Visit report: dairy cooperative, large barns, hand-over to design

The cooperative's members lose several labour hours a day to feeding. They want a driverless battery vehicle that weighs and mixes a cattle ration, lays it out along the feed fence, and later pushes scattered feed back to the animals. They will take 40 a year.

**Work**
- 12 m³ of ration, 5,000 kg, including long forage. It is filled from above by a loader.
- Measured amounts laid out to either side without turning round. The weight must be right to 1 % of a full load.
- Feed pushed while driving either way, down to the floor. On the road the pushing faces must clear 125 mm.
- If normal discharge fails, the load must still come out.
- Three loads between charges, each with 20 minutes of mixing and 20 of laying out.

**Driving**
- At least 7 km/h, and a 10 % ramp when full.
- Turns within a 5 m outer radius. One wheel may stand 75 mm higher than its partner.
- Stops from full speed within 1.2 m on level floor. People and cattle share the passage, and some may be lying down.

**Limits**
- 5.6 m long, 3.2 m wide, 3.5 m high, 11 t empty.
- 170 kW continuous power on board.
- The farms' charging points give 614 V DC nominal at 50 A. A full charge may take 7 hours.

**Loads**
- A snag of 5 kN, straight back, on a pushing face 0.9 m off centre.
- 1 kN on one step, for whoever climbs up to clean the sensors.

**Surroundings**
Manure, silage acid, dust, rain and hose-down. Farm staff do the daily care; our fitters do the rest.

We are a normal farm-machinery works with cutting, forming, machining, welding and painting. Foundries, moulders, forges, rubber and plastics firms, and drive and electronics suppliers are within reach.

**Design reasoning**

## What the numbers ask for

Full, the vehicle weighs 9.8 + 5 = 14.8 t. On a 10 % ramp it needs 14.4 kN, plus 2.9 kN for rolling at 2 %: 17.3 kN. Mixing is the large load. With friction of 0.5 at a mean radius of 0.8 m, 49 kN of feed resists with 49 × 0.5 × 0.8 = 20 kN m. That friction is assumed and has to be tested.

## One vessel, two steered axles

| Choice | Taken | Rejected, and why |
|---|---|---|
| Mixer | One upright auger in a tub | Two augers need a second gearbox and drive line; one line's 22 kN m covers the 20 estimated, but only by a tenth; if the friction test shows more, the drive must grow |
| Steering | Both axles, in opposition | With one steered axle at 32°, the far corner swings about 6.4 m; the limit is 5 |
| Discharge | One metering door onto a reversible cross belt | A metering door each side doubles doors, cylinders and controls |
| Uneven floor | Front axle rocks on a centre pin | Two rigid axles lift a wheel on a 75 mm step |
| Push plate lift | Parallel links | One 380 mm arm tilts the lip by 26° over the 170 mm travel |

The cabinet stands in front, the tub behind it and the belt at the rear. A push plate hangs at each end.

## Getting 12 m³ under the roof

The tub is two half cylinders of 1,240 mm radius that lean apart by 15°, with flat triangles between them. The sides stay plumb, so volume grows along the vehicle and not across it. Over 2,002 mm of height it holds 12.6 m³, or 12.3 less the auger tube.

Feed pressure puts under 2 MPa of hoop stress in the 6 mm wall. The flat triangles and the walls beside them also bend; that has still to be worked out, and may call for ribs. A second door on the left side empties the load if the belt or metering door fails. Each door's cylinder pulls it open with 22 kN. Closing is limited to 60 bar, or 14 kN, because the 35 mm rod buckles at 53 kN over 1,700 mm. With a dead pump the second door would stay shut, so the power pack has a hand pump behind the cabinet's left door. One hand holds the valve's sprung override and the other pumps: the cylinder takes 1.06 l, or 133 strokes of 8 cm³.

## Turning the auger while weighing it

A 75 kW motor at 1,500 rpm gives 477 N m. Through 3.125:1 and 16:1 that is 23.9 kN m at 30 rpm, about 22 after losses. The bought gearbox is rated at 25. It hangs under the tub floor and its bearings carry the auger.

The tub rests on four 5 t weigh bars, but the motor stands on the chassis. A telescopic shaft with two universal joints links them, so the tub can settle. The hood over the discharge is fixed to the belt frame and stays clear of the tub.

With 4 t assumed for tub and auger, each foot bears 22 kN, 342 mm outside the main rail. The 120 × 80 × 10 beam then sees 102 MPa, standing level; braking and weld fatigue have yet to be calculated.

## Pull, rock and steer

Each axle has a 40 kW motor: 136 N m × 48 is 6.5 kN m, about 6 after losses. Two axles give 12 / 0.368 = 32.6 kN, against 17.3 needed. At 2,800 rpm the speed is 8 km/h.

The front axle rocks 3° each way, which is 85 mm across the 1,620 mm track. Its pin sits 630 mm above the floor, so one axle's peak pull of 32.6 kN tips the cradle with 20.5 kN m. That is why the boss is 284 mm wide. One bearer takes 65 kN from this and 37 from weight, taking 7.5 t on this axle. With a 40.5 mm lever, the 60 mm pin sees 195 MPa.

Steering a 10 t axle at a standstill with free wheels takes about 49 × 0.7 × 0.08 × 2 / 0.21 = 26 kN in the middle. At full lock it takes 38, because the inner arm's lever shrinks to 0.11 m. The 70/40 cylinder gives 41. That 8 % rests on assumed friction: measure the force, and order a larger cylinder if it falls short.

## Pushing feed without breaking the front

Each plate has a nose and two 45° wings. Its steel ends 60 mm above the floor and a rubber skirt reaches to 25. The cylinder lifts the plate 130 mm or lowers it 40: 25 to the floor, 15 for wear.

If the rated 32.6 kN acts 100 mm above the floor, each lower link carries about 22 kN, or 28 MPa beside its bush. At the drives' peak it is twice that. The brackets also bolt up under a cross member, so the end beam does not take the push alone.

## Made forty times a year

Laser-cut, folded and welded steel needs no dies of its own, and a change costs little more than a new cutting file. The exception is the auger's flights: all four share one helix, so one press tool forms them.

| Pieces | Material | Process | What it asks of the shape |
|---|---|---|---|
| Rails, cross members | S355 box | Sawn, welded | Square ends |
| Tub | S355, 6 and 20 mm | Laser, rolled | Single curvature |
| Lugs on chassis and tub, cheeks, links | S355, 8 to 25 mm | Laser; links bored | Flat outlines |
| Flights | S355, 15 mm | Laser, pressed | One pitch, 580 mm |
| Scraper, auger wear plates, counter-knives | Wear steel 450 HB | Laser; edges of scraper and knives ground | Flat pieces |
| Push plates | S355, 10 mm | Laser, folded | Two bends |
| Cabinet, belt frame, trays | S235, mostly 3 to 6 mm | Laser, folded | Straight bends |
| Cradle pin | C45 | Turned, hardened, ground, chromed | Plain cylinder |
| Skirts, lagging | Natural rubber | Cut from sheet | Flat blank |

Axles, motors, gearbox, cylinders, batteries, weigh bars and electronics are bought, except our own valve board.

## Power, cables and people

Four 153.6 V, 300 Ah packs in series give 614 V and 184 kWh. The motors (2 × 40, 75, 7.5 and 4 kW) and the 3.5 kW converter add up to 170 kW.

The cabinet has three bays. Controls and 614 V equipment sit in two sealed ones, entered mainly through split cable plates. Hydraulics have a vented one, so oil hoses never enter the sealed bays. Cables and hoses run aft along the rails. Those to the rocking axle and the lift cylinders make free loops.

Scanners watch for standing people and radars in the plates for lying ones. The safety relay cuts drive power, closes the brakes and shuts the valves.

## Putting it together and taking it apart

Chassis, tub, belt frame and cabinet are welded and painted separately. The packs go in first, then the belt. The tub is lowered on, and its feet are shimmed and bolted where they settle. Auger motor, hood and cabinet follow, then axles, wheels and plates. The auger goes in from above, and its knives last.

In service, a wheel comes off under its shallow arch, the knives unbolt from inside the tub, and each pack comes out alone.

## Check against the brief

| Target | Verdict |
|---|---|
| 12 m³ | Met, but only when filled level with the rim: 12.2 after tube and flights |
| Loader filling, long forage | Open: the rim is 3.18 m up, so ask how high the members' loaders reach; mixing long forage is to be tested |
| 5,000 kg | To be tested: the load puts 3.6 t on the rear 10 t axle, so the empty vehicle may put 6.4 t there; weigh the first one |
| Size | Met: 5.06 × about 2.8 × 3.18 m, within 5.6 × 3.2 × 3.5 |
| 11 t empty | Met: 9.8 t |
| 7 km/h, 10 % ramp | Met: 8 km/h; 32.6 against 17.3 kN |
| 5 m radius | Met: 4.44 m at the belt frame's corner |
| 75 mm step | Met: 85 |
| 125 mm clearance | Met: 155 |
| Either side, both driving directions | Met: the belt reverses, and each end has a push plate |
| Pushing down to the floor | Met on a flat floor: the lip needs 25 of the 40 mm |
| Load out if discharge fails | Met if the belt, metering door or pump fails: the spare door opens by hand pump if need be, and the auger empties the tub through it. Missed if the auger fails: the feed must then be raked out through that door from outside with the main switch locked off, and whether a full tub empties that way has to be tried |
| People and cattle | To be tested: scanners and radars; missed at the belt tunnel, see below |
| Manure, acid, hose-down | To be tested |
| Stop in 1.2 m | To be tested: 52 kN of braking gives 0.7 m, plus 0.2 for 0.1 s of delay |
| Three loads | To be tested: 2 h at 68 kW for the auger's motor (63 after the gears) and 10 assumed for the rest take 156 of 184 kWh, before electrical losses and ageing |
| 7 h charge | Met on current: 300 Ah / 50 A = 6 h; the cooperative must say whether its points rise to the 700 V or so that 192 full LFP cells need |
| 170 kW, 614 V | Met: the packs give 300 A, or 184 kW; with losses all drives together would draw more than 170, so the controller holds the mean to that |
| Weight to 1 % | To be tested: shaft and hoses bridge the weighed gap |
| 5 kN snag | To be tested at the wing; the links on the loaded side take 14 kN, less than in full pushing |
| 1 kN on a step | To be tested at the roof under the pivots; 105 MPa in the rung, 143 in a stringer that bears it alone |

Weak spots still to settle, and steps that cost time:
- From the belt tunnel's mouth it is 700 mm to the port's edge and about 80 more to the auger's sweep. A long arm reaches that. Before release, belt and tunnel must become longer and the mouths lower, until the reach distances of ISO 13857 hold; that may add width, and long forage has to be tried in the lower mouth.
- At full lock the outer wheel turns 26° where 20° would roll freely, so tyres scrub. The axle's steering arms need a new angle.
- The 8 kW radiator has little reserve when every drive runs at full power. Its heat balance on a hot day must decide whether it grows.
- The cradle boss is bored to size only after welding, which takes a further set-up.
- One latch holds each tall side door against its seal. If water gets past in the hose-down test, a second is needed.
- The ladder's lowest rung is 1,125 mm above the floor and the deck's edge below it 800, both too high for a first step. A fixed step must be added under that edge, about 500 mm up.
- Cut edges on tub, decks and cabinet back are broken 0.5 mm by hand before painting, which takes time on every vehicle.

The model doesn't have the changes to tunnel, steering arms and first step yet: it still has the short belt and tunnel, the high mouths and the old arms, and no step under the deck.

design.py (build123d, millimetres) builds the pieces and their assembly, and ends with product, the parts list, where each made piece names the folder of its shop programs. Its other words: bodies: what moves as one, the first standing still; joins: how the copies of a body hold; joints: a tree, each at 0 in the pose drawn; stops: copies that meet at the end of a range; loops: pins that close a linkage; couples: gears, screws, belts and cables; rolls: how it runs on the floor; cables: drawn only; order: each copy with the way it comes from, and how far; show: about six seconds of the product at work; along: threaded on before the wire is fixed; slings: cloth or cord fast to two bodies; carries: the load of its use; yearly: how many are made in a year; spec: the ratings, loads, sizes and flows of such a product; drives: what moves each axis; tools: tool points with their payload. Part 1 of 6:

FILE: design.py
"""Self-driving feed mixing and pushing robot, 12 m3: one upright auger, a cross belt, two steered drive axles, a push plate at each end."""
import math
from functools import cache

from build123d import *


# Running gear
WHEELBASE, TRACK, KINGPIN_SPAN = 2400, 1620, 1300
TYRE_D, TYRE_W, RIM_D = 736, 230, 381  # solid tyre 250-15
STUD_CIRCLE, STUDS, HUB_PILOT, DISC_X, DISC_T = 275, 8, 221, 170, 14  # ISO 4107 wheel fixing, 8 x M20 x 1.5
STUD_L, STUD_HOLE, WHEEL_NUT_H, COLLAR_D, COLLAR_T = 46, 24, 27, 45, 7
AXLE_Y, AXLE_Z, KINGPIN_X = WHEELBASE / 2, TYRE_D / 2, KINGPIN_SPAN / 2
ARM_X, ARM_Y, RACK_X, RACK_TRAVEL = -55, 210, 330, 96
TRACK_ROD = KINGPIN_X + ARM_X - RACK_X
LAY_Y, MOTOR_Y, MOTOR_X, MOTOR_CIRCLE = -200, -321, 85, 260
HUB_RATIO, RING_RATIO, AXLE_RATIO = 6, 3, 8
PAD_Z, PAD_W, PAD_L, PAD_T = 85, 140, 220, 25
PAD_BOLTS = [(x, y) for x in (-45, 45) for y in (-88, 88)]
ROCK_Z, ROCK_GAP, ROCK_STOP_X, ROCK_PIN_D = 630, 23, 440, 60
CRADLE_W, CHEEK_T, CHEEK_GAP, BEARER_T, BEARER_GAP = 284, 25, 224, 25, 290  # wide, to carry the pull of the tyres
BEARER_RIB_X, BEARER_RIB_T, BEARER_RIB_LOW = 125, 20, 575
BOSS_D, BOSS_BORE, CRADLE_BUSH_L, BUSH_TIGHT, THRUST_D, THRUST_T, NIPPLE_D = 100, 65, 50, 0.08, 95, 2.5, 8
FLAG_T, FLAG_REACH, ROCK_PIN_LEAD, ROCK_PIN_FIT = 10, 80, 3, 0.12  # the chrome takes up a third of the fit
FLAG_SCREWS, FLAG_SCREW_DEEP = ((0, -15), (0, 15)), 18
ROCK_PIN_L = BEARER_GAP + 2 * BEARER_T + ROCK_PIN_LEAD

# Chassis
DECK_Z, DECK_T, DECK_W, DECK_L, DECK_BEVEL = 800, 5, 2300, 3900, 90
BEAM_Z, BEAM_T, BEAM_R, BEAM_RETURN = 560, 8, 20, 100
BEAM_BOLTS = [(x, z) for x in (-293, 293) for z in (648, 762)]
TOW_Z, TOW_PLATE, TOW_T, TOW_BOLTS = 705, (150, 170), 15, [(u, v) for u in (-50, 50) for v in (-47, 47)]
TOW_REACH, TOW_R, TOW_BORE, TOW_EYE_T, TOW_RIB, TOW_RIB_T = 80, 50, 46, 25, (58, 50), 10
RAIL_X, RAIL, SIDE_RAIL, CROSS, POST, FLAT_BOX = 400, (120, 200, 8), (80, 200, 5), (100, 100, 6), (100, 100, 8), (120, 80, 10)
RAIL_TOP = DECK_Z - DECK_T
RAIL_LOW, RAIL_IN, RAIL_OUT, SIDE_IN = RAIL_TOP - RAIL[1], RAIL_X - RAIL[0] / 2, RAIL_X + RAIL[0] / 2, DECK_W / 2 - SIDE_RAIL[0]
ARCH_L, ARCH_BOX, RAIL_CAP_T = 660, (80, 40, 4), 5  # the side rails stop short of each wheel, which comes off under a shallow beam
RAIL_L, SIDE_RAIL_L = DECK_L - 2 * BEAM_T, WHEELBASE - ARCH_L - 2 * RAIL_CAP_T
STUB_Y = AXLE_Y + ARCH_L / 2 + RAIL_CAP_T
STUB_L, SIDE_RAIL_MID = DECK_L / 2 - DECK_BEVEL - BEAM_RETURN - STUB_Y, (DECK_W - SIDE_RAIL[0]) / 2
CROSS_Z, END_CROSS_Y, OUTRIGGER_Y, END_DECK_Y, SIDE_DECK_X = 730, 1625, (520, 1700), 1130, 360
POST_L = RAIL_LOW - AXLE_Z - PAD_Z - PAD_T
CONTACT_Y, CONTACT_T, CONTACT_SCREWS = -700, 8, [(u, v) for u in (-120, 120) for v in (-45, 45)]

# Battery packs
PACK_X, PACK_Y, PACK_W, PACK_L, PACK_H, PACK_PAD_T = 785, -645, 720, 810, 330, 5
PACK_BOLT_X, PACK_HOLE_X, PACK_BOLT_Y, PACK_FOOT_T = 230, 170, 423, 20  # tapped holes for bolts from below, plain ones for bolts from above
PACK_BOLTS, PACK_HOLES = ([(x, y) for x in (-half, half) for y in (-PACK_BOLT_Y, PACK_BOLT_Y)] for half in (PACK_BOLT_X, PACK_HOLE_X))
PACK_PLUG_Z, DISCONNECT_Y, DISCONNECT_WELL = 200, 280, (110, 35)  # the service disconnect is sunk in the outer flank
TRAY_Z, TRAY_T, TRAY_W, PAD_SLEEVE_D = 234, 6, 560, 20

# Pinned joints
PIN_D, PIN_FIT, PIN_HOLE, EYE_W, FORK_GAP, LUG_T, LUG_R, BUSH_D = 25, 0.06, 25.3, 25, 28, 16, 32, 28
BUSH_L = FORK_GAP - 1  # stands proud of the link on both sides, so that only bronze meets the fork
SMALL_PIN_D, SMALL_HOLE, SMALL_GAP, SMALL_LUG_T = 12, 12.3, 14, 8
PIN = (PIN_D, FORK_GAP + 2 * LUG_T, 20, 27)  # shoulder screws: diameter, grip, thread and its length
SMALL_PIN = (SMALL_PIN_D, SMALL_GAP + 2 * SMALL_LUG_T, 10, 16)
LIFT_RAM, DOOR_RAM, RAM_WALL, RAM_DEAD = (50, 28), (55, 35), 5, 200  # bore and rod

# Push plates
NOSE_Y, NOSE_HALF, WING_RUN, WING_ANGLE = -2510, 370, 740, 45
PLATE_T, PLATE_R, PLATE_TOP, NOSE_TOP, SHELF_T = 10, 80, 410, 462, 5
PLATE_LOW, SHELF_Z = 60, (155, 400)  # the steel backs all but the lip of the skirt
RIB_ROOT_X, RIB_TIP_W, SKIRT_SLEEVE = 500, 45, 14  # the shelves run out along the wings as ribs
SKIRT_T, SKIRT_LOW, SKIRT_TOP, SKIRT_FLARE, SKIRT_BOLT_Z = 10, 25, 268, 70, 233
NOSE_BOLTS, WING_BOLTS = (-290, 0, 290), [60 + 235 * k for k in range(5)]
BAND_LOW, BAND_TOP = 271, 378
COVER_T, COVER_R, COVER_SLOPE, COVER_HEM_Z, COVER_SCREW_Z, COVER_BOLT_Z = 1.5, 12, 9.5, 574, 584, 445
COVER_SCREWS, COVER_BOLTS = [330 * k for k in range(-3, 4)], [155 * k for k in range(-2, 3)]
LINK_L, LINK_X, LINK_Y, LINK_Z, LIFT = 380, 200, -1715, (240, 440), 130
LIFT_DOWN = 40  # 25 bring the lip to the floor, and the rest takes up its wear
LIFT_STROKE = LIFT + LIFT_DOWN
LIFT_Y, LIFT_Z, BULKHEAD_Y, BULKHEAD_T, BACK_T, CHEEK_CLEAR = -1870, 735, -2135, 8, 20, 5
LINK_ANGLE = math.degrees(math.asin(LIFT / 2 / LINK_L))
PLATE_PIN_Y, BACK_Y = LINK_Y - LINK_L * math.cos(math.radians(LINK_ANGLE)), -DECK_L / 2 + BEAM_T + BACK_T
LIFT_PIN_Z = LIFT_Z - RAM_DEAD - 2 * LIFT_STROKE + LIFT_DOWN
LIFT_FOOT, LIFT_FOOT_BOLTS = (200, 80), ((-65, 0), (65, 0))  # each pair of cheeks is bolted up under the end cross member
LIFT_PAD_Z = CROSS_Z - CROSS[1] / 2 - BACK_T
SCANNER_Z, SCANNER_OUT, HOOD_T = 735, 95, 5
REAR_SCANNER_Y, REAR_SCANNER_Z, HANGER_RISE = 2358, 790, 10  # behind the belt, under its right arm: clear of the feed and of the tow eye's line
FLANK_SCANNER_Y = 650  # on the right side rail, ahead of the stream of feed
RADAR_WING, RADAR_Z, RADAR_FACE, RADAR_DEEP, RADAR_PLUG = 450, 310, (54, 62), 26, 14  # flush in the nose and both wings, under the plastic tape
HOOD_SCREWS, SCANNER_SCREWS, RADAR_SCREWS = (-115, -40), (-25, 25), ((-48, 0), (48, 0))

# Tub: two half cylinders that lean apart, with a flat gore between them at each side
TUB_Y, TUB_Z, TUB_R, TUB_H, LEAN, WALL_T = 515, 1170, 1240, 2002, 15, 6
RIM_T, RIM_W, TAPE_W, TAPE_T, TAPE_ANGLE = 8, 90, 50, 0.5, 45
FLOOR_T, FLOOR_LIP, FLOOR_HOLE, SEAT_D, SEAT_T, SEAT_CIRCLE, SEAT_BOLTS = 20, 25, 384, 600, 25, 510, 12
TUB_BEAM_L, TUB_SPAR_X = 1560, 370
SIN, COS, TAN = (f(math.radians(LEAN)) for f in (math.sin, math.cos, math.tan))
WEIGH_Y, WEIGH_Z, WEIGH_BEAM_L, BAR_D, BAR_HOLE, BAR_CROSS = 650, 975, 1740, 63, 63.4, 16.5
SOCKET_X, SOCKET_D, SOCKET_L, HANGER_T, HANGER_GAP, FOOT_X, FOOT_T = 680, 90, 140, 20, 70, 790, 25
FOOT_BASE, BASE_T, SHIM_T, BASE_HOLE, FOOT_WASHER = (116, 210), 20, 3, 24, (40, 17, 6)  # each foot shifts 4 each way, and is shimmed by 0 to 6
FOOT_BOLTS = tuple((x, y) for x in (-33, 33) for y in (-80, 80))
DOOR_LIFT, DOOR_T, DOOR_H, PORT_H, RIB_REACH = 750, 10, 800, 750, 93
SPARE_HALF, SPARE_X, SPARE_PIN_Z, GUIDE_L, GUIDE, JAMB_T, JAMB_X = 415, -1272, 60, 1580, (8, 30), 8, -1310
DOOR_PLAY, SPARE_KEEPER, KEEPER_BOLTS = 2, (20, 30), [345 * k for k in range(-2, 3)]
KEEPER_X = SPARE_X - DOOR_T - DOOR_PLAY - SPARE_KEEPER[0] / 2
CURTAIN_X, CURTAIN_ROOT_X, CURTAIN_Z, CURTAIN_RAIL_H, CURTAIN_RAIL_T = -1480, -1255, 930, 60, 8
STRIP, STRIP_PITCH, STRIP_BOLTS = (200, 1030, 3), 206, ((-50, 0), (50, 0))
SEAT_SENSOR, SEAT_SENSOR_L = (SPARE_X - DOOR_T / 2, -350), 60  # in the sill, under the spare door's edge
SENSOR_WELL, SENSOR_PLATE, SENSOR_PLATE_T = 36, 70, 8  # no steel within a diameter of its head
GATE_R, GATE_ANGLE, GATE_HALF, GATE_PIN_S, GATE_GUIDE_S = 1253, 24, 450, 403, 318
GATE_GUIDE, GATE_KEEPER_W, GATE_KEEPER_T = (30, GATE_R + DOOR_PLAY - TUB_R), 65, 6
DOUBLER, DOUBLER_T, DOUBLER_Z = (800, 400), 15, 1790  # spreads the spare door cylinder's force
RAM_OPEN = RAM_DEAD + 2 * DOOR_LIFT
KNIFE_AZIMUTH, KNIFE_S, KNIFE_OFF, KNIFE_T, KNIFE_SLOT = -62, 930, 50, 12, (-385, -20)
KNIFE_LEVER, KNIFE_ANCHOR, KNIFE_STROKE, KNIFE_EDGE, BEVEL, BEVEL_H = (130, 100), (40, 490), 70, -48, 30, 7.5
ACTUATOR_L = math.dist(KNIFE_LEVER, KNIFE_ANCHOR)
TANK_AZIMUTH, TANK_S, TANK_PLATE_T, TANK_SCREWS = 48, 1150, 10, (-150, 150)

# Auger and its drive
AUGER_D, AUGER_WALL, AUGER_LOW, AUGER_TOP, CAP_T = 457, 20, 20, 1700, 8  # the thick wall bears the braces at the tube's open foot
PITCH, FLIGHT_T, FLIGHT_R, FLIGHT_ANGLES = 580, 15, (1200, 900, 780, 660, 540), (0, 180, 360, 540, 690)
RING_Z, RING_T, RING_BORE, RING_CIRCLE, RING_BOLTS, BAR_T, BAR_H = 490, 25, 220.4, 300, 10, 25, 70
DRIVE_PINS, DRIVE_PIN_HOLE = 2, 25
BLADE_ANGLES, HOLDER_T, HOLDER_LAP, HOLDER_HALF, BLADE_T, BLADE_HOLE = [150 + 75 * k for k in range(8)], 20, 90, 40, 6, 16.5
BLADE_BOLTS = [(-55, 0), (20, 0), (95, 0)]
WEAR_PLATE, WEAR_T, WEAR_INSET = (100, 170), 10, 10
WEAR_ANGLES = [10] + [a for a in range(30, 360, 15) if a not in (*BLADE_ANGLES, *FLIGHT_ANGLES)]
SCRAPER_W, KICKER_ANGLE, BRACE_ANGLES, ROOT_GAP = 110, 20, (90, 150), 0.04  # the root gap of the flights' butt welds is in degrees
SHAFT_Z, INPUT_Y, GEARED_Y, GEARBOX_RATIO, GEARED_RATIO = 970, -260, -330, 16, 3.125
TRACTION_SPLINE, AUGER_SPLINE = (35, 29, 6, 8.6), (45, 40, 20, 3.5)  # ISO 500 types 1 and 3: tip, root, splines, width
SPLINE_L, COLLAR_L, YOKE_L, SHAFT_SLIDE = 66, 6, 175, 70  # the shaft closes further than either spline is engaged
SHAFT_L = TUB_Y + INPUT_Y - GEARED_Y - 2 * COLLAR_L
LOCK_BACK, LOCK_X, LOCK_GROOVE_R, LOCK_HOLE, LOCK_GRIP, LOCK_SLIT = 38, 27, 8.4, 16.5, 68, 3  # ISO 500 type 3 groove; each yoke's clamp bolt lies in it
LOCK_Z = SPLINE_L - COLLAR_L - LOCK_BACK
JACKET_PORTS, FEED_PORT_Z, VENT_PORT_Z = (400, 510), -260, -120
BED_Y, BED_CROSS_Y, BED_T, BED_BOLTS = -785, (-980, -590), 20, [(x, y) for x in (-190, 190) for y in (-130, 130)]

# Cross conveyor
BELT_Y, BELT_Z, BELT_W, BELT_T, BED_SHEET_T, ROLLER_X = 2010, 990, 600, 6, 4, 1050
ROLLER_D, ROLLER_WALL, ROLLER_L, LAG_T, DISC_Y, ROLLER_DISC_T = 127, 5, 610, 10, 292, 10
V_GUIDE, V_GROOVE = (13, 7.5, 8), 18  # K13 strip under the belt: foot, tip, height; it runs in a gap of the lagging and of the bed
ROLLER_SEAT_D, ROLLER_SEAT_L = 118, ROLLER_L // 2 - DISC_Y
SPINDLE_D, JOURNAL_D, SHOULDER_Y, SPINDLE_END, DRIVE_END = 40, 35, 325, 380, 546
HUB_START, INSERT_L, HUB_SPACER, END_WASHER, END_TAP = 414, 44, (45, 4.5), (55, 6), 28  # the gearmotor sits between a spacer and a bolted washer; DIN 332 DS M12
KEY_W, KEY_H, KEY_L, KEY_DEPTH, KEY_Y = 10, 8, 70, 5, 490  # DIN 6885
SIDE_Y, SIDE_T, SIDE_L, SIDE_LOW, SIDE_TOP, FOOT_BOLT_Y = 325, 5, 2320, -110, 140, 388
BEARING_BOLT, BEARING_EAR, TORQUE_X, TAB_X, TAB_T, TAB_Z = 65, 16, 850, -960, 12, 22  # UCFL207
LET_OUT, TAKE_UP, JACK_L, NIP_GUARD_T, NIP_GUARD_TAIL = 10, 40, 100, 15, 260
BED_HALF, BED_LIP, BED_TIES, TORQUE_EYE = 960, 40, (-750, 0, 750), (42, 22, 391, 419)  # the torque arm's rubber bush: outside, inside, from, to
OUTRIG_Y, OUTRIG_L, GUARD_T, GUARD_H, GUARD_L, REAR_STOP = 1960, 940, 4, 330, 2300, (850, 200)
BELT_R = ROLLER_D / 2 + LAG_T
SPACER_L = HUB_START - SIDE_Y - SIDE_T - INSERT_L

GUARD_Y, TUNNEL_Z = SIDE_Y + 15, BELT_Z + SIDE_TOP + GUARD_H
PORT_HOOD_HALF, PORT_HOOD_Z, PORT_HOOD_GAP, PORT_HOOD_LAP, RIB_SLOT = 580, 1980, 18, 40, 90
TUNNEL_FRONT, TUNNEL_REAR = (BELT_Y + s * (GUARD_Y + GUARD_T) for s in (-1, 1))
TUNNEL_X, TUNNEL_TOE_X, TUNNEL_LIP = 715, 625, 45
GUARD_BOLTS = [(440 * (k - 2.5), GUARD_H - PORT_HOOD_LAP / 2) for k in range(6)]
TUNNEL_BOLTS = [(x, TUNNEL_FRONT + 28) for x in (780, 1090)]

# Cabinet; u runs across a panel and v up it
CAB_Y, CAB_W, CAB_H, CAB_D, CAB_T, CAB_RETURN, ROOF_T = -1930, 2000, 1000, 800, 3, 50, 5
PANEL_W, PANEL_H, PANEL_V, DOOR_LIP, DOOR_GAP = 1020, 760, 390, 24, 4
FRAME_OUT, FRAME_IN, FRAME_DEEP = 10, 20, 28  # each door shuts on a frame behind the wall
SIDE_DOOR_W, SIDE_DOOR_H, SIDE_DOOR_V = CAB_D - 2 * (CAB_RETURN + DOOR_GAP), CAB_H - ROOF_T - 2 * FRAME_OUT, (CAB_H - ROOF_T) / 2
PANEL_HINGES, PANEL_LATCHES, SIDE_HINGES, LATCH_IN = (-268, 20, 308), (-256, 256), (-350, 350), 75
LATCH_SCREWS, HINGE_L, HINGE_PIN_D = [(-48, 37), (48, -37)], 48, 7
EDGE_TAPE_L, EDGE_TAPE_V = 300, (155, 500, 845)
SPONGE = (15, 6)  # runs all round; the shut door squeezes it by a third, which seals it and keeps its latch tight
SCREEN, SCREEN_BAY, SCREEN_HOLE, TRAY_DEEP = (-220, 39), (360, 290), (270, 200), 35
SCREEN_SCREWS = [(u, v) for u in (-146, 146) for v in (-90, 90)]
KEYS, KEY_BAY, KEY_PITCH, KEY_HOLE, PENDANT_SOCKET = (222, 36), (380, 272), 59, 22.5, (166, -116)
KEY_SCREWS = [(u, v) for u in (-208, 208) for v in (-122, 122)]
KEY_ROWS = ("SBSYRM", "SGGRWW", "GGGRBW", "RRGRYW")  # selector, blue, yellow, red, green, white, main switch
BUZZER, BUZZER_SCREWS = (-10, -146), [(-24, 0), (24, 0)]
NICHE, NICHE_BAY, NICHE_DEEP, WEIGHER_SCREWS = (750, 552), (280, 335), 100, [(-70, 0), (70, 0)]
STOP_U, STOP_V, STOP_SCREWS, PENDANT = 740, 235, [(0, -60), (0, 60)], (605, 195)
STATION, STATION_SCREWS, STATION_PITCH = (945, 460), [(0, -100), (0, 100)], 60  # on the back, facing the spare door and out of its reach
MAGNET_D, MAGNET_T, MAGNET_V = 30, 5, (-60, 60)
PARTITION_X, PARTITION_T, PARTITION_FOOT, CAB_BOLT_X, CAB_BOLT_Y = 560, 6, 70, 520, (-1820, -1560, -1300)
RACK_Y, RACK_T, RACK_W, RACK_LOW, RACK_TOP = -1630, 6, 950, 60, 740  # the plate passes through the control door with all its units
RACK_BOLT_X, RACK_BOLT_V, RACK_LUG_H, RACK_LUG_T = 455, (85, 560), 50, 8
RACK_BOLTS = [(s * RACK_BOLT_X, v) for s in (1, -1) for v in RACK_BOLT_V]
UNIT_FLANGE, PLUG_L, PLUG_D, FINGER = 5, 18, 15, 16
RACK_UNITS = {  # u, v, width, height, depth, plugs
    "Vehicle controller": (-300, 670, 300, 120, 60, 16), "Navigation computer": (0, 670, 260, 120, 80, 7), "Ethernet switch": (220, 680, 140, 100, 45, 4),
    "Inertial unit": (360, 690, 100, 80, 45, 1), "Fuse box": (-160, 450, 180, 120, 70, 6), "Battery manager": (40, 450, 180, 120, 50, 7), "Safety relay": (300, 450, 300, 120, 60, 16),
    "Voltage converter": (-330, 215, 260, 150, 85, 4), "Drive contactor": (-115, 230, 140, 120, 70, 6), "Pump inverter": (85, 215, 240, 150, 95, 6), "Belt inverter": (340, 215, 240, 150, 95, 6)}
POWER_UNITS = {
    "Distribution box": (130, 820, 380, 280, 170, 14), "Auger inverter": (130, 400, 380, 240, 140, 7),
    "Front inverter": (-200, 850, 240, 190, 110, 7), "Rear inverter": (-200, 275, 240, 190, 110, 7)}
VALVES, COOLER, INLET = (0, 800, 340, 150, 90), (780, 760, 320, 320, 110), (-790, 840, 130, 130, 50)
RADIATOR_X, RADIATOR_OUT, RADIATOR_V, STAY_T, STAY_FOOT = 560, 185, 590, 6, 66  # it stands across the open way between cabinet and tub
STAY_SCREWS = [(-40, v) for v in (-135, -45, 45, 135, 345)]
HEADER = (-70, 490, 200, 160, 90)  # the coolant's header tank, above every inverter
BLEED_D, BLEED_L, BLEED_DROP, BLEED_X = 8, 12, 6, 780
BLEED_V = POWER_UNITS["Front inverter"][1] + POWER_UNITS["Front inverter"][3] / 2 - BLEED_DROP
STAY_NUTS = [(-RADIATOR_X - z, RADIATOR_V + v) for z, v in STAY_SCREWS]
BOARD, BOARD_SIZE, BOARD_T, BOARD_RISE, STANDOFF_HOLE = (-360, 450), (180, 100), 1.6, 10, 4.2
BOARD_PLUGS = {"supply": (-70, 34), "bus": (66, 34), "coils": (0, -34)}
BOARD_SCREWS = [(u, v) for u in (-85, -28, 28, 85) for v in (-45, 45)]
PUMP, PUMP_BOLTS = (-775, -1560), [(x, y) for x in (-140, 140) for y in (-240, 240)]
BUFFER_CELL, BUFFER_BOLTS = (865, -1450), [(0, -170), (0, 170)]
BACK_WAY, HOSE_WAY, DECK_WAY = (300, 90, 220, 140), (720, 150, 200, 160), (265, -1470, 120, 180)  # cable ways: place and size
POWER_WAY, PUMP_WAY = (200, 100, 320, 150), (-60, 620, 120, 90)  # in the right and the left partition
WAY_R, FRONT_WAY, NICHE_WAY, WEIGHER_PLUGS = 20, (-880, -1870), -145, [32 * k for k in range(-2, 3)]
NICHE_SLOT, FRONT_WAY_D, SCANNER_WAY_D, EARTH_STUD_L = (170, 20, 8), 60, 14, 20
ROOF_Z, CAB_MID = DECK_Z + CAB_H, CAB_Y + CAB_D / 2

# On the roof
TUBE_D, TUBE_WALL, TUBE_R = 27, 2.5, 90
GUARD_RAIL_Y, GUARD_RAIL_W, GUARD_RAIL_H, TOE_H, SIDE_RAIL_X, SIDE_RAIL_SPAN, MID_RAIL_H = -1845, 1580, 305, 205, -905, 640, 185
MAST, MAST_L, POLE, POLE_IN, LIDAR_Z = (48.3, 3), 330, (42, 3), 60, 2345
MAST_Y = GUARD_RAIL_Y - (TUBE_D + MAST[0]) / 2
LIDAR_GUARD_D, LIDAR_GUARD_H, LIDAR_GUARD_T, LIDAR_STRAP, LIDAR_SCREWS = 125, 124, 5, (50, 16), [(-40, 0), (40, 0)]
CAMERA_PAD, CAMERA_PAD_T, CAMERA_WAY_D = (40, 110), 8, 10
CAMERA_V, CAMERA_SCREWS, REAR_CAMERA_V, ANTENNA = 55, [(0, -36), (0, 36)], 200, (480, -1500)
LADDER_X, LADDER_RISE, LADDER_Y, LADDER_REACH, LADDER_DROP, LADDER_TAIL = 880, 28, (-1795, -1340), 225, 725, 18
RUNGS, BUFFER_DROP, REST_X, LADDER_LUG_T, LADDER_GAP = (358, 703), 665, 70, 6, 28
COPE_SHORT = 6  # a coped end stops this short of the middle of the tube that it saddles
LADDER_PIN = (SMALL_PIN_D, LADDER_GAP + 2 * LADDER_LUG_T, *SMALL_PIN[2:])

GREEN, BLACK, GREY, RUBBER = "#8fbf0c paint", "#1d1e20 paint", "#474c55 paint", "black rubber"
HEXAGONS = {5: (8, 3.5, 4.7), 6: (10, 4, 5.2), 8: (13, 5.3, 6.8), 10: (16, 6.4, 8.4), 12: (18, 7.5, 10.8), 14: (21, 8.8, 12.8), 16: (24, 10, 14.8), 20: (30, 12.5, 18)}  # across flats, head, nut
CLINCH_HOLE = 8.7  # for a self-clinching nut M6
COARSE = {10: 1.5, 12: 1.75}  # pitch
CAP_HEADS, CLEAR = {3: 5.5, 5: 8.5, 6: 10}, {3: 3.4, 5: 5.5, 6: 6.6, 8: 9, 10: 11, 12: 13.5, 14: 15.5, 16: 17.5, 20: 22}

X, Y, Z = Vector(1, 0, 0), Vector(0, 1, 0), Vector(0, 0, 1)
CUT, BASE, SIDES = Mode.SUBTRACT, (Align.CENTER, Align.CENTER, Align.MIN), (1, -1)


# ---------------------------------------------------------------- sketches and features

def at(x=0, y=0, z=0, up=Z, along=None):
    """A place whose z points up and whose x points along."""
    return Location(Plane((x, y, z), x_dir=(Y if abs(up.X) > 0.9 else X) if along is None else along, z_dir=up))


def circle_of(d, count, start=0):
    return [(d / 2 * math.cos(a), d / 2 * math.sin(a)) for a in (math.radians(start + 360 * k / count) for k in range(count))]


def shifted(points, u, v):
    return [(x + u, y + v) for x, y in points]


def corners(u, v, w, h, *_):
    """The four screws of a flanged unit."""
    return [(u + a * (w / 2 - 10), v + b * (h / 2 - 10)) for a in SIDES for b in SIDES]


def outline(*points):
    """A polygon in the open sketch; a third number rounds that corner."""
    with BuildSketch() as shape:
        Polygon(*[p[:2] for p in points], align=None)
        for x, y, radius in (p for p in points if len(p) == 3):
            fillet(shape.vertices().sort_by_distance((x, y))[0], radius)
    add(shape.sketch)


def holes(d, points):
    with Locations(*points):
        Circle(d / 2, mode=CUT)


def window(centre, size, radius=3):
    with Locations(centre):
        RectangleRounded(*size, radius, mode=CUT)


def bores(d, places, depth):
    """Holes into the open part, down the z of each place."""
    with Locations(*places):
        Hole(d / 2, depth)


def tapped(d, places, depth):
    """Blind threads, each with the rest of its core hole under it."""
    bores(d - COARSE[d], places, depth + 4 * COARSE[d])
    bores(d, places, depth)


def block(x0, x1, y0, y1, z0, z1, radius=0, mode=Mode.ADD):
    with BuildSketch(Plane.XY.offset(z0)) as shape:
        with Locations(((x0 + x1) / 2, (y0 + y1) / 2)):
            RectangleRounded(x1 - x0, y1 - y0, radius) if radius else Rectangle(x1 - x0, y1 - y0)
    extrude(shape.sketch, z1 - z0, mode=mode)


def rod(d, start, end, mode=Mode.ADD):
    way = Vector(end) - Vector(start)
    with Locations(Plane(start, z_dir=way)):
        Cylinder(d / 2, way.length, align=BASE, mode=mode)


def turned(*points, axis=Axis.Z, mode=Mode.ADD):
    """Revolves a half section: (radius, z) about z, or (x, radius) about x."""
    with BuildSketch(Plane.XZ if axis == Axis.Z else Plane.XY) as shape:
        Polygon(*points, align=None)
    revolve(shape.sketch, axis, mode=mode)


def folded(points, t, radius):
    """The section of a bent sheet: one face follows the points, and the metal lies to their left."""
    line = [Vector(*p) for p in points]
    ways = [(b - a).normalized() for a, b in zip(line, line[1:])]
    left = [Z.cross(way) for way in ways]
    other = [p + (a + b) * (t / (1 + a.dot(b))) for p, a, b in zip(line, left[:1] + left, left + left[-1:])]
    with BuildSketch() as shape:
        Polygon(*line, *other[::-1], align=None)
        for p, q, a, b in zip(line[1:], other[1:], ways, ways[1:]):
            for corner, r in zip((q, p) if a.cross(b).Z > 0 else (p, q), (radius, radius + t)):
                fillet(shape.vertices().sort_by_distance(corner)[0], r)
    return shape.sketch


def channel(width, lip, t):
    """A U whose back lies on 0 and whose lips point to the side of lip's sign."""
    points = [(-width / 2, lip), (-width / 2, 0), (width / 2, 0), (width / 2, lip)]
    return folded(points if lip > 0 else points[::-1], t, t)


def pan(w, h, lip, t):
    extrude(Plane.XZ * channel(w, lip, t), h / 2 - 2 * t, both=True)
    extrude(Plane.YZ * channel(h, lip, t), w / 2 - 2 * t, both=True)


def flange(start, end, angle, t, radius, shape):
    """Bends a wall up (or down, if negative) off an edge of a sheet that lies on z = 0, to the left of that edge. Returns the wall's plane."""
    run = Vector(end) - Vector(start)
    edge = Plane(start, x_dir=run, z_dir=Z)
    hinge = Axis(edge.from_local_coords((0, 0, t + radius if angle > 0 else -radius)), run * (-1 if angle > 0 else 1))
    root = Face(Wire.make_polygon([edge.from_local_coords(p) for p in ((0, 0, 0), (run.length, 0, 0), (run.length, 0, t), (0, 0, t))]))
    revolve(root, hinge, abs(angle))
    wall = Plane(Vertex(edge.origin).rotate(hinge, abs(angle)).center(), x_dir=run, z_dir=Z.rotate(Axis((0, 0, 0), hinge.direction), abs(angle)))
    with BuildSketch(wall) as face:
        Polygon((0, 0), *shape(run.length), (run.length, 0), align=None)
    extrude(face.sketch, t)
    return wall


def spline_section(sizes, play=0.0):
    """The flanks are drawn straight."""
    tip, root, count, width = sizes
    with BuildSketch() as shape:
        with PolarLocations(0, count // 2, angular_range=180):
            Rectangle(tip + 5, width + play)
        Circle((tip + play) / 2, mode=Mode.INTERSECT)
        Circle((root + play) / 2)
    return shape.sketch


# ---------------------------------------------------------------- stock sections and standard parts

@cache
def make_box_tube(section, length):
    w, h, wall = section
    with BuildPart() as part:
        with BuildSketch():
            RectangleRounded(w, h, 2 * wall)
            RectangleRounded(w - 2 * wall, h - 2 * wall, wall, mode=CUT)
        extrude(amount=length / 2, both=True)
    return part.part


@cache
def make_tube(d, wall, length):
    with BuildPart() as part:
        with BuildSketch():
            Circle(d / 2)
            Circle(d / 2 - wall, mode=CUT)
        extrude(amount=length)
    return part.part


@cache
def make_flat_bar(w, h, length):
    with BuildPart() as part:
        with BuildSketch():
            Rectangle(w, h)
        extrude(amount=length / 2, both=True)
    return part.part


@cache
def make_tapped_bar(w, h):
    """As long as a door guide, and tapped across its h for the keeper's bolts."""
    with BuildPart() as part:
        add(make_flat_bar(w, h, GUIDE_L))
        bores(10, [at(0, h / 2, z, Y) for z in KEEPER_BOLTS], h)
    return part.part


@cache
def make_bolt(d, length, washer=0, sleeve=None):
    flats, head, _ = HEXAGONS[d]
    with BuildPart() as part:
        with BuildSketch(Plane.XY.offset(2 if washer else 0)):
            RegularPolygon(flats / 2, 6, major_radius=False)
        extrude(amount=head)
        turned((0, 0), (d / 2, 0), (d / 2, 0.6 - length), (d / 2 - 0.6, -length), (0, -length))
        if washer:
            Cylinder(washer / 2, 2, align=BASE)
        if sleeve:
            rod(sleeve[0], (0, 0, 0), (0, 0, -sleeve[1]))
    return part.part


@cache
def make_screw(d, length):
    with BuildPart() as part:
        turned((0, d), (CAP_HEADS[d] / 2, d), (CAP_HEADS[d] / 2, 0), (d / 2, 0), (d / 2, 0.4 - length), (d / 2 - 0.4, -length), (0, -length))
        with BuildSketch(Plane.XY.offset(d)):
            RegularPolygon(0.41 * d, 6, major_radius=False)
        extrude(amount=-0.55 * d, mode=CUT)
    return part.part


@cache
def make_set_screw(d, length):
    with BuildPart() as part:
        turned((0, 0), (d / 2, 0), (d / 2, 0.6 - length), (d / 2 - 0.6, -length), (0, -length))
        with BuildSketch():
            RegularPolygon(d / 4, 6, major_radius=False)
        extrude(amount=-0.4 * length, mode=CUT)
    return part.part


@cache
def make_nut(d, locking=True, thin=False):
    flats, height = HEXAGONS[d][0], d / 2 if thin else HEXAGONS[d][2]
    with BuildPart() as part:
        with BuildSketch():
            RegularPolygon(flats / 2, 6, major_radius=False)
        extrude(amount=height)
        if locking:
            turned((0, height), (0.47 * flats, height), (0.4 * flats, height + 0.3 * d), (0, height + 0.3 * d))
        Hole(d / 2)
    return part.part


@cache
def make_wheel_nut():
    """With a captive flat collar that turns on it."""
    with BuildPart() as part:
        with BuildSketch():
            RegularPolygon(HEXAGONS[20][0] / 2, 6, major_radius=False)
        extrude(amount=WHEEL_NUT_H)
        Cylinder(COLLAR_D / 2, COLLAR_T, align=BASE)
        Hole(10)
    return part.part


@cache
def make_clinch_nut():
    with BuildPart() as part:
        turned((3, -0.9), (CLINCH_HOLE / 2, -0.9), (CLINCH_HOLE / 2, 0), (5.5, 0), (5.5, 4), (3, 4))
    return part.part


@cache
def make_shoulder_screw(sizes):
    """ISO 7379."""
    d, grip, thread, length = sizes
    shank, (head, height) = (d - PIN_FIT) / 2, {12: (9, 9), 25: (18, 16)}[d]
    with BuildPart() as part:
        turned((0, height), (head, height), (head, 0), (shank, 0), (shank, 0.6 - grip), (shank - 0.6, -grip), (thread / 2, -grip), (thread / 2, 1 - grip - length), (thread / 2 - 1, -grip - length), (0, -grip - length))
        with BuildSketch(Plane.XY.offset(height)):
            RegularPolygon(d / 4, 6, major_radius=False)
        extrude(amount=-0.6 * height, mode=CUT)
    return part.part


@cache
def make_ram_barrel(bore, shaft, stroke):
    """Along x from its eye; the load-holding valve and position sensor sit on its flank."""
    end, r = RAM_DEAD + stroke - 75, bore / 2 + RAM_WALL
    with BuildPart() as part:
        with BuildSketch():
            Circle(26)
            Rectangle(36, 44, align=(Align.MIN, Align.CENTER))
            holes(PIN_D + 0.1, [(0, 0)])
        extrude(amount=EYE_W / 2, both=True)
        turned((35, 0), (35, r), (end - 35, r), (end - 35, r + 3), (end, r + 3), (end, 0), axis=Axis.X)
        block(48, 118, -20, 20, 22, 62)
        rod(12, (100, 0, 40), (end - 48, 0, 40))
        block(end - 62, end - 40, -11, 11, 22, 50)
        turned((45, 0), (45, bore / 2), (end - 45, bore / 2), (end - 45, shaft / 2 + 0.03), (end, shaft / 2 + 0.03), (end, 0), axis=Axis.X, mode=CUT)
    return part.part


@cache
def make_ram_rod(bore, shaft, stroke):
    top = 45 - RAM_DEAD - stroke
    with BuildPart() as part:
        with BuildSketch():
            Circle(26)
            Rectangle(42, shaft + 4, align=(Align.MAX, Align.CENTER))
            holes(PIN_D + 0.1, [(0, 0)])
        extrude(amount=EYE_W / 2, both=True)
        turned((-40, 0), (-40, shaft / 2), (top + 35, shaft / 2), (top + 35, bore / 2 - 0.04), (top, bore / 2 - 0.04), (top, 0), axis=Axis.X)
    return part.part


@cache
def make_ram_lug(reach, below, above):
    """Stands on a wall at x = reach, with its pin at the origin."""
    with BuildPart() as part:
        with BuildSketch():
            outline((reach, -below), (reach, above), (40, LUG_R), (-LUG_R, LUG_R, 28), (-LUG_R, -LUG_R, 28), (40, -LUG_R))
            holes(PIN_HOLE, [(0, 0)])
        extrude(amount=LUG_T)
    return part.part


# ---------------------------------------------------------------- chassis

def bevel_place():
    """The middle of the end beam's left corner bevel, at the scanner's height."""
    out = Vector(-1, -1, 0).normalized()
    return at((DECK_BEVEL - DECK_W) / 2, (DECK_BEVEL - DECK_L) / 2, SCANNER_Z, up=out, along=Z.cross(out))


@cache
def make_end_beam():
    x, y = DECK_W / 2, -DECK_L / 2
    half = [(x - DECK_BEVEL, y), (x, y + DECK_BEVEL), (x, y + DECK_BEVEL + BEAM_RETURN)]
    with BuildPart() as part:
        extrude(Plane.XY.offset(BEAM_Z) * folded([(-a, b) for a, b in half[::-1]] + half, BEAM_T, BEAM_R), RAIL_TOP - BEAM_Z)
        bores(CLEAR[12], [at(u, y, z, -Y) for u, z in BEAM_BOLTS], 20)
        bores(CLEAR[16], [at(u, y, TOW_Z + v, -Y) for u, v in TOW_BOLTS], 20)
        bores(5, [at(u, y, COVER_SCREW_Z, -Y) for u in COVER_SCREWS], 20)
        bores(SCANNER_WAY_D, [bevel_place() * Pos(0, sum(HOOD_SCREWS) / 2)], 20)
        bores(6, [bevel_place() * Pos(0, v) for v in HOOD_SCREWS], 20)
    return part.part


@cache
def make_rail_cap():
    """One hole vents the arch's beam, the other drains the rail."""
    w, h, wall = SIDE_RAIL
    with BuildPart() as part:
        with BuildSketch():
            RectangleRounded(w, h, 2 * wall)
            holes(8, [(0, s * (h - ARCH_BOX[1]) / 2) for s in SIDES])
        extrude(amount=RAIL_CAP_T / 2, both=True)
    return part.part


def make_tow_plate():
    return make_tapped_plate(*TOW_PLATE, TOW_T, CLEAR[16], tuple(TOW_BOLTS))


def make_tow_eye():
    return make_eye_plate(TOW_PLATE[1] - 10, TOW_REACH, TOW_R, TOW_BORE, TOW_EYE_T)


@cache
def make_tow_rib():
    w, h = TOW_RIB
    with BuildPart() as part:
        with BuildSketch():
            outline((0, 0), (w, 0), (w, 10), (10, h), (0, h))
        extrude(amount=TOW_RIB_T / 2, both=True)
    return part.part


def end_deck_outline():
    x, y, r = DECK_W / 2, DECK_L / 2, BEAM_R + BEAM_T
    half = [(x, -END_DECK_Y), (x, DECK_BEVEL - y, r), (x - DECK_BEVEL, -y, r)]
    outline(*half, *[(-p[0], *p[1:]) for p in half[::-1]])


@cache
def make_front_deck():
    with BuildPart() as part:
        with BuildSketch():
            end_deck_outline()
            holes(CLEAR[12], [(s * CAB_BOLT_X, y) for s in SIDES for y in CAB_BOLT_Y] + shifted(PUMP_BOLTS, *PUMP) + shifted(BUFFER_BOLTS, *BUFFER_CELL))
            holes(FRONT_WAY_D, [FRONT_WAY])
            window(DECK_WAY[:2], DECK_WAY[2:], WAY_R)
        extrude(amount=DECK_T)
    return part.part


@cache
def make_rear_deck():
    with BuildPart() as part:
        with BuildSketch():
            end_deck_outline()
            for s in SIDES:
                window((s * DECK_WAY[0], DECK_WAY[1]), DECK_WAY[2:], WAY_R)
        extrude(amount=DECK_T)
    return part.part


@cache
def make_side_deck():
    with BuildPart() as part:
        with BuildSketch():
            outline((SIDE_DECK_X, -END_DECK_Y), (DECK_W / 2, -END_DECK_Y), (DECK_W / 2, END_DECK_Y), (SIDE_DECK_X, END_DECK_Y))
            holes(CLEAR[12], shifted(PACK_HOLES, PACK_X, PACK_Y))
        extrude(amount=DECK_T)
    return part.part


@cache
def make_battery_tray():
    half, top = OUTRIGGER_Y[0] - CROSS[0] / 2, RAIL_TOP - 25 - TRAY_Z
    with BuildPart() as part:
        extrude(Plane.YZ * folded([(-half, top), (-half, 0), (half, 0), (half, top)], TRAY_T, 2 * TRAY_T), TRAY_W / 2, both=True)
        bores(CLEAR[12], [Pos(x, y, TRAY_T) for x, y in PACK_BOLTS], TRAY_T)
    return part.part


@cache
def make_pack_pad():
    with BuildPart() as part:
        with BuildSketch():
            with Locations((0, -15)):
                RectangleRounded(TRAY_W - 20, 80, 5)
            holes(PAD_SLEEVE_D + 0.5, [(s * x, 0) for s in SIDES for x in (PACK_BOLT_X, PACK_HOLE_X)])
        extrude(amount=PACK_PAD_T)
    return part.part


@cache
def make_battery_pack():
    w, l = PACK_W / 2, PACK_L / 2
    with BuildPart() as part:
        block(-w + 8, w - 8, -l + 8, l - 8, 0, PACK_H - 22, 20)
        block(-w, w, -l, l, PACK_H - 22, PACK_H - 8, 24)
        block(-w + 30, w - 30, -l + 30, l - 30, PACK_H - 8, PACK_H, 24)
        block(-270, 270, -PACK_BOLT_Y - 17, PACK_BOLT_Y + 17, 0, PACK_FOOT_T, 8)
        for y, d in ((-120, 44), (120, 44), (0, 24)):
            rod(d, (-w + 10, y, PACK_PLUG_Z), (-w - 25, y, PACK_PLUG_Z))
        well, deep = DISCONNECT_WELL
        rod(well, (w - 8 - deep, DISCONNECT_Y, PACK_PLUG_Z), (w, DISCONNECT_Y, PACK_PLUG_Z), CUT)
        rod(70, (w - 8 - deep, DISCONNECT_Y, PACK_PLUG_Z), (w - 12, DISCONNECT_Y, PACK_PLUG_Z))
        bores(12, [Pos(x, y, PACK_FOOT_T) for x, y in PACK_BOLTS], PACK_FOOT_T)
        bores(CLEAR[12], [Pos(x, y, PACK_FOOT_T) for x, y in PACK_HOLES], PACK_FOOT_T)
    return part.part


@cache
def make_axle_pad():
    with BuildPart() as part:
        with BuildSketch():
            RectangleRounded(PAD_W + 10, CRADLE_W + 16, 12)
            holes(20, PAD_BOLTS)
        extrude(amount=PAD_T)
    return part.part


@cache
def make_pivot_bearer():
    low, top = RAIL_LOW + 16 - ROCK_Z, RAIL_TOP - 16 - ROCK_Z
    with BuildPart() as part:
        with BuildSketch():
            outline((-RAIL_IN, top), (-RAIL_IN, low), (-60, -80, 100), (60, -80, 100), (RAIL_IN, low), (RAIL_IN, top))
            holes(ROCK_PIN_D + 0.3, [(0, 0)])
            holes(12, [(FLAG_REACH, 0)])
        extrude(amount=BEARER_T)
    return part.part


@cache
def make_bearer_rib():
    """Leads the front axle's pull from the front bearer into the end cross member; the rear bearer lies against a cross member itself."""
    bearer, cross, top = -AXLE_Y - BEARER_GAP / 2 - BEARER_T, CROSS[0] / 2 - END_CROSS_Y, CROSS[1] / 2 - 2 * CROSS[2]
    with BuildPart() as part:
        with BuildSketch():
            outline((bearer, BEARER_RIB_LOW), (bearer, CROSS_Z + top), (cross, CROSS_Z + top), (cross, CROSS_Z - top))
        extrude(amount=BEARER_RIB_T / 2, both=True)
    return part.part


@cache
def make_cradle_pin():
    """Hardened where it runs, ground and hard-chromed; its flag is screwed to the soft end."""
    r = (ROCK_PIN_D - ROCK_PIN_FIT) / 2
    with BuildPart() as part:
        turned((0, 0), (r - 1, 0), (r, -1), (r, ROCK_PIN_LEAD - ROCK_PIN_L), (r - ROCK_PIN_LEAD, -ROCK_PIN_L), (0, -ROCK_PIN_L))
        tapped(10, [Pos(*p) for p in FLAG_SCREWS], FLAG_SCREW_DEEP)
    return part.part


@cache
def make_pin_flag():
    with BuildPart() as part:
        with BuildSketch():
            outline((-45, -50, 40), (FLAG_REACH + 20, -18, 14), (FLAG_REACH + 20, 18, 14), (-45, 50, 40))
            holes(CLEAR[10], FLAG_SCREWS)
            holes(CLEAR[12], [(FLAG_REACH, 0)])
        extrude(amount=FLAG_T)
    return part.part


@cache
def make_cradle_cheek():
    foot, stop = AXLE_Z + PAD_Z + PAD_T - ROCK_Z, RAIL_LOW - ROCK_GAP - ROCK_Z
    half = [(70, -90, 80), (220, foot, 60), (ROCK_STOP_X + 25, foot), (ROCK_STOP_X, stop), (310, stop, 40), (70, 100, 90)]
    with BuildPart() as part:
        with BuildSketch():
            outline(*half, *[(-p[0], *p[1:]) for p in half[::-1]])
            holes(BOSS_D + 0.4, [(0, 0)])
        extrude(amount=CHEEK_T)
    return part.part


@cache
def make_bored_tube(d, core, bore, depth, length):
    """A tube with a seat bored in each end."""
    half = [(core / 2, length / 2 - depth), (bore / 2, length / 2 - depth), (bore / 2, length / 2 - 1), (bore / 2 + 1, length / 2), (d / 2, length / 2)]
    with BuildPart() as part:
        turned(*half, *[(r, -z) for r, z in half[::-1]])
    return part.part


@cache
def make_cradle_boss():
    """Bored to size after the cheeks are welded on; the room between its bushes holds grease."""
    r, half = BOSS_BORE / 2, CRADLE_W / 2
    with BuildPart() as part:
        turned((r, half - 1), (r + 1, half), (BOSS_D / 2, half), (BOSS_D / 2, -half), (r + 1, -half), (r, 1 - half))
        bores(NIPPLE_D, [at(BOSS_D / 2, up=X)], BOSS_D / 2)
    return part.part


@cache
def make_grease_nipple():
    with BuildPart() as part:
        turned((0, -5.5), (NIPPLE_D / 2, -5.5), (NIPPLE_D / 2, 0), (2.4, 0), (2.4, 5.5), (3.25, 7), (2, 9.5), (0, 9.5))
        with BuildSketch():
            RegularPolygon(4.5, 6, major_radius=False)
        extrude(amount=3)
    return part.part


@cache
def make_bush(d, bore, length, collar=0):
    """Drawn free: its bore is as much over size as its outside, and closes to size in the seat."""
    with BuildPart() as part:
        Cylinder((d + BUSH_TIGHT) / 2, length, align=BASE)
        if collar:
            rod(collar, (0, 0, length), (0, 0, length + THRUST_T))
        Hole((bore + BUSH_TIGHT) / 2)
    return part.part


@cache
def make_sleeve(d, bore, length, cross=0):
    a, b, z = bore / 2, d / 2, length / 2
    with BuildPart() as part:
        turned((a, z - 1), (a + 1, z), (b - 1, z), (b, z - 1), (b, 1 - z), (b - 1, -z), (a + 1, -z), (a, 1 - z))
        if cross:
            rod(cross, (-d, 0, 0), (d, 0, 0), CUT)
    return part.part


@cache
def make_motor_bed():
    with BuildPart() as part:
        with BuildSketch():
            RectangleRounded(480, BED_CROSS_Y[1] - BED_CROSS_Y[0] + 50, 15)
            window((0, 0), (240, 260), 40)
            holes(16, BED_BOLTS)
        extrude(amount=BED_T)
    return part.part


@cache
def make_eye_plate(foot, drop, radius, bore, t, lead=0):
    """Stands on a beam drop below its bore."""
    with BuildPart() as part:
        with BuildSketch():
            outline((-foot / 2, -drop), (foot / 2, -drop), (radius + 6, radius, radius - 6), (-radius - 6, radius, radius - 6))
            holes(bore, [(0, 0)])
        extrude(amount=t)
        if lead:
            chamfer(part.edges().group_by(Axis.Z)[-1].sort_by(SortBy.LENGTH)[-1], lead)
    return part.part


def make_weigh_foot():
    return make_eye_plate(88, WEIGH_Z - DECK_Z - FLAT_BOX[1] - 2 * BASE_T - SHIM_T, 60, BAR_HOLE, FOOT_T, 1)

def make_weigh_pad():
    return make_tapped_plate(*FOOT_BASE, BASE_T, 16, FOOT_BOLTS)


def make_foot_shim():
    return make_tapped_plate(*FOOT_BASE, SHIM_T, BASE_HOLE, FOOT_BOLTS)


def make_foot_base():
    return make_tapped_plate(*FOOT_BASE, BASE_T, BASE_HOLE, FOOT_BOLTS)


def make_weigh_hanger():
    return make_eye_plate(96, TUB_Z - FLOOR_T - POST[1] - WEIGH_Z, 66, SOCKET_D + 0.4, HANGER_T)


@cache
def make_weigh_bar():
    r, half, head = BAR_D / 2, SOCKET_L / 2, FOOT_X + FOOT_T - SOCKET_X + 0.5
    with BuildPart() as part:
        turned((0, -half), (r - 2, -half), (r, 2 - half), (r, half + 4), (r - 4, half + 8), (r - 4, half + 30), (r, half + 34), (r, head), (r + 7, head), (r + 7, head + 14), (8, head + 14), (8, head + 30), (0, head + 30))
        rod(BAR_CROSS, (-BAR_D, 0, 0), (BAR_D, 0, 0), CUT)
    return part.part


@cache
def make_tapped_plate(w, h, t, d, points):
    with BuildPart() as part:
        with BuildSketch():
            RectangleRounded(w, h, 6)
            holes(d, points)
        extrude(amount=t)
    return part.part


def make_contact_plate():
    return make_tapped_plate(280, 130, CONTACT_T, 6, tuple(CONTACT_SCREWS))


@cache
def make_contact_block():
    with BuildPart() as part:
        block(-135, 135, -60, 60, 0, UNIT_FLANGE, 6)
        block(-105, 105, -60, 60, UNIT_FLANGE, 28, 6)
        for v in (-45, -15, 15, 45):
            block(-95, 95, v - 8, v + 8, 28, 36, 6)
        bores(CLEAR[6], [Pos(*p, UNIT_FLANGE) for p in CONTACT_SCREWS], UNIT_FLANGE)
    return part.part


# ---------------------------------------------------------------- steering drive axle (bought)

@cache
def make_axle_housing():
    with BuildPart() as part:
        with BuildSketch(Plane.YZ):
            Circle(170)
            outline((-51, 162), (MOTOR_Y - 65, 68, 60), (MOTOR_Y - 65, -68, 60), (-51, -162))
        extrude(amount=65, both=True)
        turned((-520, 0), (-520, 65), (-180, 65), (-110, 112), (110, 112), (180, 65), (520, 65), (520, 0), axis=Axis.X)
        rod(290, (MOTOR_X - 20, MOTOR_Y, 0), (MOTOR_X, MOTOR_Y, 0))
        rod(90, (-170, ARM_Y, 0), (170, ARM_Y, 0))
        block(-55, 55, 150, ARM_Y, -30, 30)
        for s in SIDES:
            block(s * RAIL_X - PAD_W / 2, s * RAIL_X + PAD_W / 2, -PAD_L / 2, PAD_L / 2, PAD_Z - PAD_T, PAD_Z, 10)
            block(s * RAIL_X - 30, s * RAIL_X + 30, -55, 55, 0, PAD_Z - 1)
            block(*sorted((s * (KINGPIN_X - 150), s * (KINGPIN_X + 45))), -45, 45, -105, 105, 44)
            block(*sorted((s * (KINGPIN_X - 80), s * (KINGPIN_X + 50))), -50, 50, -62, 62, mode=CUT)
            rod(40.06, (s * KINGPIN_X, 0, -110), (s * KINGPIN_X, 0, 110), CUT)
            bores(CLEAR[20], [Pos(s * RAIL_X + x, y, PAD_Z) for x, y in PAD_BOLTS], PAD_T)
            rod(18, (s * 145, ARM_Y, 35), (s * 145, ARM_Y, 62))
            rod(72.06, (s * (KINGPIN_X - 160.1), 0, 0), (s * (KINGPIN_X - 139.9), 0, 0), CUT)
        for d, y, half in ((310, 0, 50), (180, 0, 72), (70.06, 0, 101), (56, 0, KINGPIN_X), (190, LAY_Y, 50), (40.06, LAY_Y, 60.5), (80, MOTOR_Y, 50), (70, ARM_Y, RACK_TRAVEL + 25), (40.06, ARM_Y, 171)):
            rod(d, (-half, y, 0), (half, y, 0), CUT)
        rod(50.06, (-60.5, MOTOR_Y, 0), (MOTOR_X, MOTOR_Y, 0), CUT)
        bores(12, [at(MOTOR_X, MOTOR_Y + u, v, X) for u, v in circle_of(MOTOR_CIRCLE, 4, 45)], 20)
    return part.part


@cache
def make_differential():
    """Crown wheel and cage; gears are drawn at their pitch circles."""
    with BuildPart() as part:
        turned((-100, 18.05), (-100, 35), (-71.5, 35), (-71.5, 85), (-45, 85), (-45, 149.7), (-15, 149.7), (-15, 85), (71.5, 85), (71.5, 35), (100, 35), (100, 18.05),
               (50, 18.05), (50, 62), (-50, 62), (-50, 18.05), axis=Axis.X)
        rod(20, (0, 0, -70), (0, 0, 70))
        for s in SIDES:
            rod(48, (0, 0, s * 46), (0, 0, s * 64))
    return part.part


@cache
def make_layshaft():
    with BuildPart() as part:
        turned((-60, 0), (-60, 20), (-45, 20), (-45, 49.7), (-15, 49.7), (-15, 24), (15, 24), (15, 87.9), (45, 87.9), (45, 20), (60, 20), (60, 0), axis=Axis.X)
    return part.part


@cache
def make_input_pinion():
    with BuildPart() as part:
        turned((-60, 0), (-60, 25), (15, 25), (15, 32.9), (45, 32.9), (45, 29), (49.8, 29), (49.8, 25), (MOTOR_X - 1, 25), (MOTOR_X - 1, 0), axis=Axis.X)
        extrude(Plane.YZ.offset(MOTOR_X) * spline_section(TRACTION_SPLINE, 0.1), -60, mode=CUT)
    return part.part


@cache
def make_half_shaft():
    """From the ball of its constant-velocity joint inward, to its side gear."""
    with BuildPart() as part:
        Sphere(28)
        turned((0, 0), (0, 16), (-140, 16), (-140, 36), (-160, 36), (-160, 18), (49.9 - KINGPIN_X, 18), (49.9 - KINGPIN_X, 44), (26 - KINGPIN_X, 34), (26 - KINGPIN_X, 0), axis=Axis.X)
    return part.part


@cache
def make_sun_shaft():
    with BuildPart() as part:
        with BuildSketch():
            outline((0, 0), (0, 38), (30, 38), (49.5, 30), (49.5, 20), (225, 20), (225, 16.7), (284.5, 16.7), (284.5, 0))
            Circle(28.3, mode=CUT)
        revolve(axis=Axis.X)
    return part.part


@cache
def make_knuckle():
    """With its spindle, the hub's ring gear and the steering arm."""
    with BuildPart() as part:
        turned((50, 20.04), (50, 150), (75, 150), (75, 60), (100, 60), (100, 50), (202, 50), (202, 58), (208, 58), (208, 96), (275, 96), (275, 85), (222, 85), (222, 20.04), axis=Axis.X)
        for z in (105.5, -140):
            block(-48, 72, -48, 48, z, z + 34.5, 20)
        with BuildSketch():
            outline((70, 85), (70, 145), (20, 175), (ARM_X + 14, ARM_Y + 20), (ARM_X - 18, ARM_Y - 16), (10, 110), (50, 85))
            with Locations((ARM_X, ARM_Y)):
                Circle(25)
        extrude(amount=26, both=True)
        rod(110, (ARM_X, ARM_Y, -12.5), (ARM_X, ARM_Y, 12.5), CUT)
        rod(20, (ARM_X, ARM_Y, -20), (ARM_X, ARM_Y, 20))
        rod(40, (0, 0, -141), (0, 0, 141), CUT)
    return part.part


@cache
def make_kingpin():
    with BuildPart() as part:
        turned((0, 64), (20, 64), (20, 140), (30, 140), (30, 148), (0, 148))
    return part.part


@cache
def make_taper_bearing(bore, outside, width):
    a, b = bore / 2, outside / 2
    with BuildPart() as part:
        turned((0, a), (width, a), (width, a + 9), (width - 4, a + 10), (width - 4, b - 6), (width, b - 5), (width, b), (0, b), (0, b - 9), (4, b - 10), (4, a + 6), (0, a + 5), axis=Axis.X)
    return part.part


@cache
def make_lip_seal(bore, outside, width):
    a, b = bore / 2, outside / 2
    with BuildPart() as part:
        turned((0, a), (width, a), (width, a + 3), (3, a + 4), (3, b - 3), (width, b - 3), (width, b), (0, b), axis=Axis.X)
    return part.part


@cache
def make_hub():
    """The planet carrier, with three planets and the wheel studs."""
    with BuildPart() as part:
        turned((80, 80), (80, 105), (150, 105), (150, 160), (DISC_X, 160), (DISC_X, HUB_PILOT / 2 - 0.2), (292, HUB_PILOT / 2 - 0.2), (300, 100), (300, 0), (285, 0), (285, 99), (204, 99),
               (204, 75.03), (169.9, 75.03), (169.9, 68), (132.1, 68), (132.1, 75.03), (98, 75.03), (98, 80), axis=Axis.X)
        for y, z in circle_of(102, 3):
            rod(67, (228, y, z), (286, y, z))
        for y, z in circle_of(STUD_CIRCLE, STUDS):
            rod(20, (DISC_X - 1, y, z), (DISC_X + STUD_L, y, z))
    return part.part


@cache
def make_steering_rod():
    with BuildPart() as part:
        half = [(25, 34.96), (25, 20), (RACK_X - 45, 20), (RACK_X - 45, 28), (RACK_X + 20, 28), (RACK_X + 20, 0)]
        turned(*half, *[(-x, r) for x, r in half[::-1]], axis=Axis.X)
        for s in SIDES:
            block(s * RACK_X - 28, s * RACK_X + 28, -30, 30, -12.5, 12.5, mode=CUT)
            rod(20, (s * RACK_X, 0, -18), (s * RACK_X, 0, 18))
    return part.part


@cache
def make_track_rod():
    with BuildPart() as part:
        with BuildSketch():
            with Locations((0, 0), (TRACK_ROD, 0)):
                Circle(21)
        extrude(amount=12, both=True)
        rod(22, (15, 0, 0), (TRACK_ROD - 15, 0, 0))
        bores(20.06, [Pos(0, 0, 12), Pos(TRACK_ROD, 0, 12)], 24)
    return part.part


@cache
def make_angle_sensor():
    """Its arm stands on the axle housing; its head reads, across 1 mm of air, a magnet in the kingpin, which turns with the knuckle."""
    with BuildPart() as part:
        turned((0, 149), (26, 149), (26, 168), (22, 172), (0, 172))
        block(-125, 0, -16, 16, 149, 155)
        block(-125, -95, -20, 20, 105, 155, 4)
        rod(12, (-20, 0, 164), (-42, 0, 164))
    return part.part
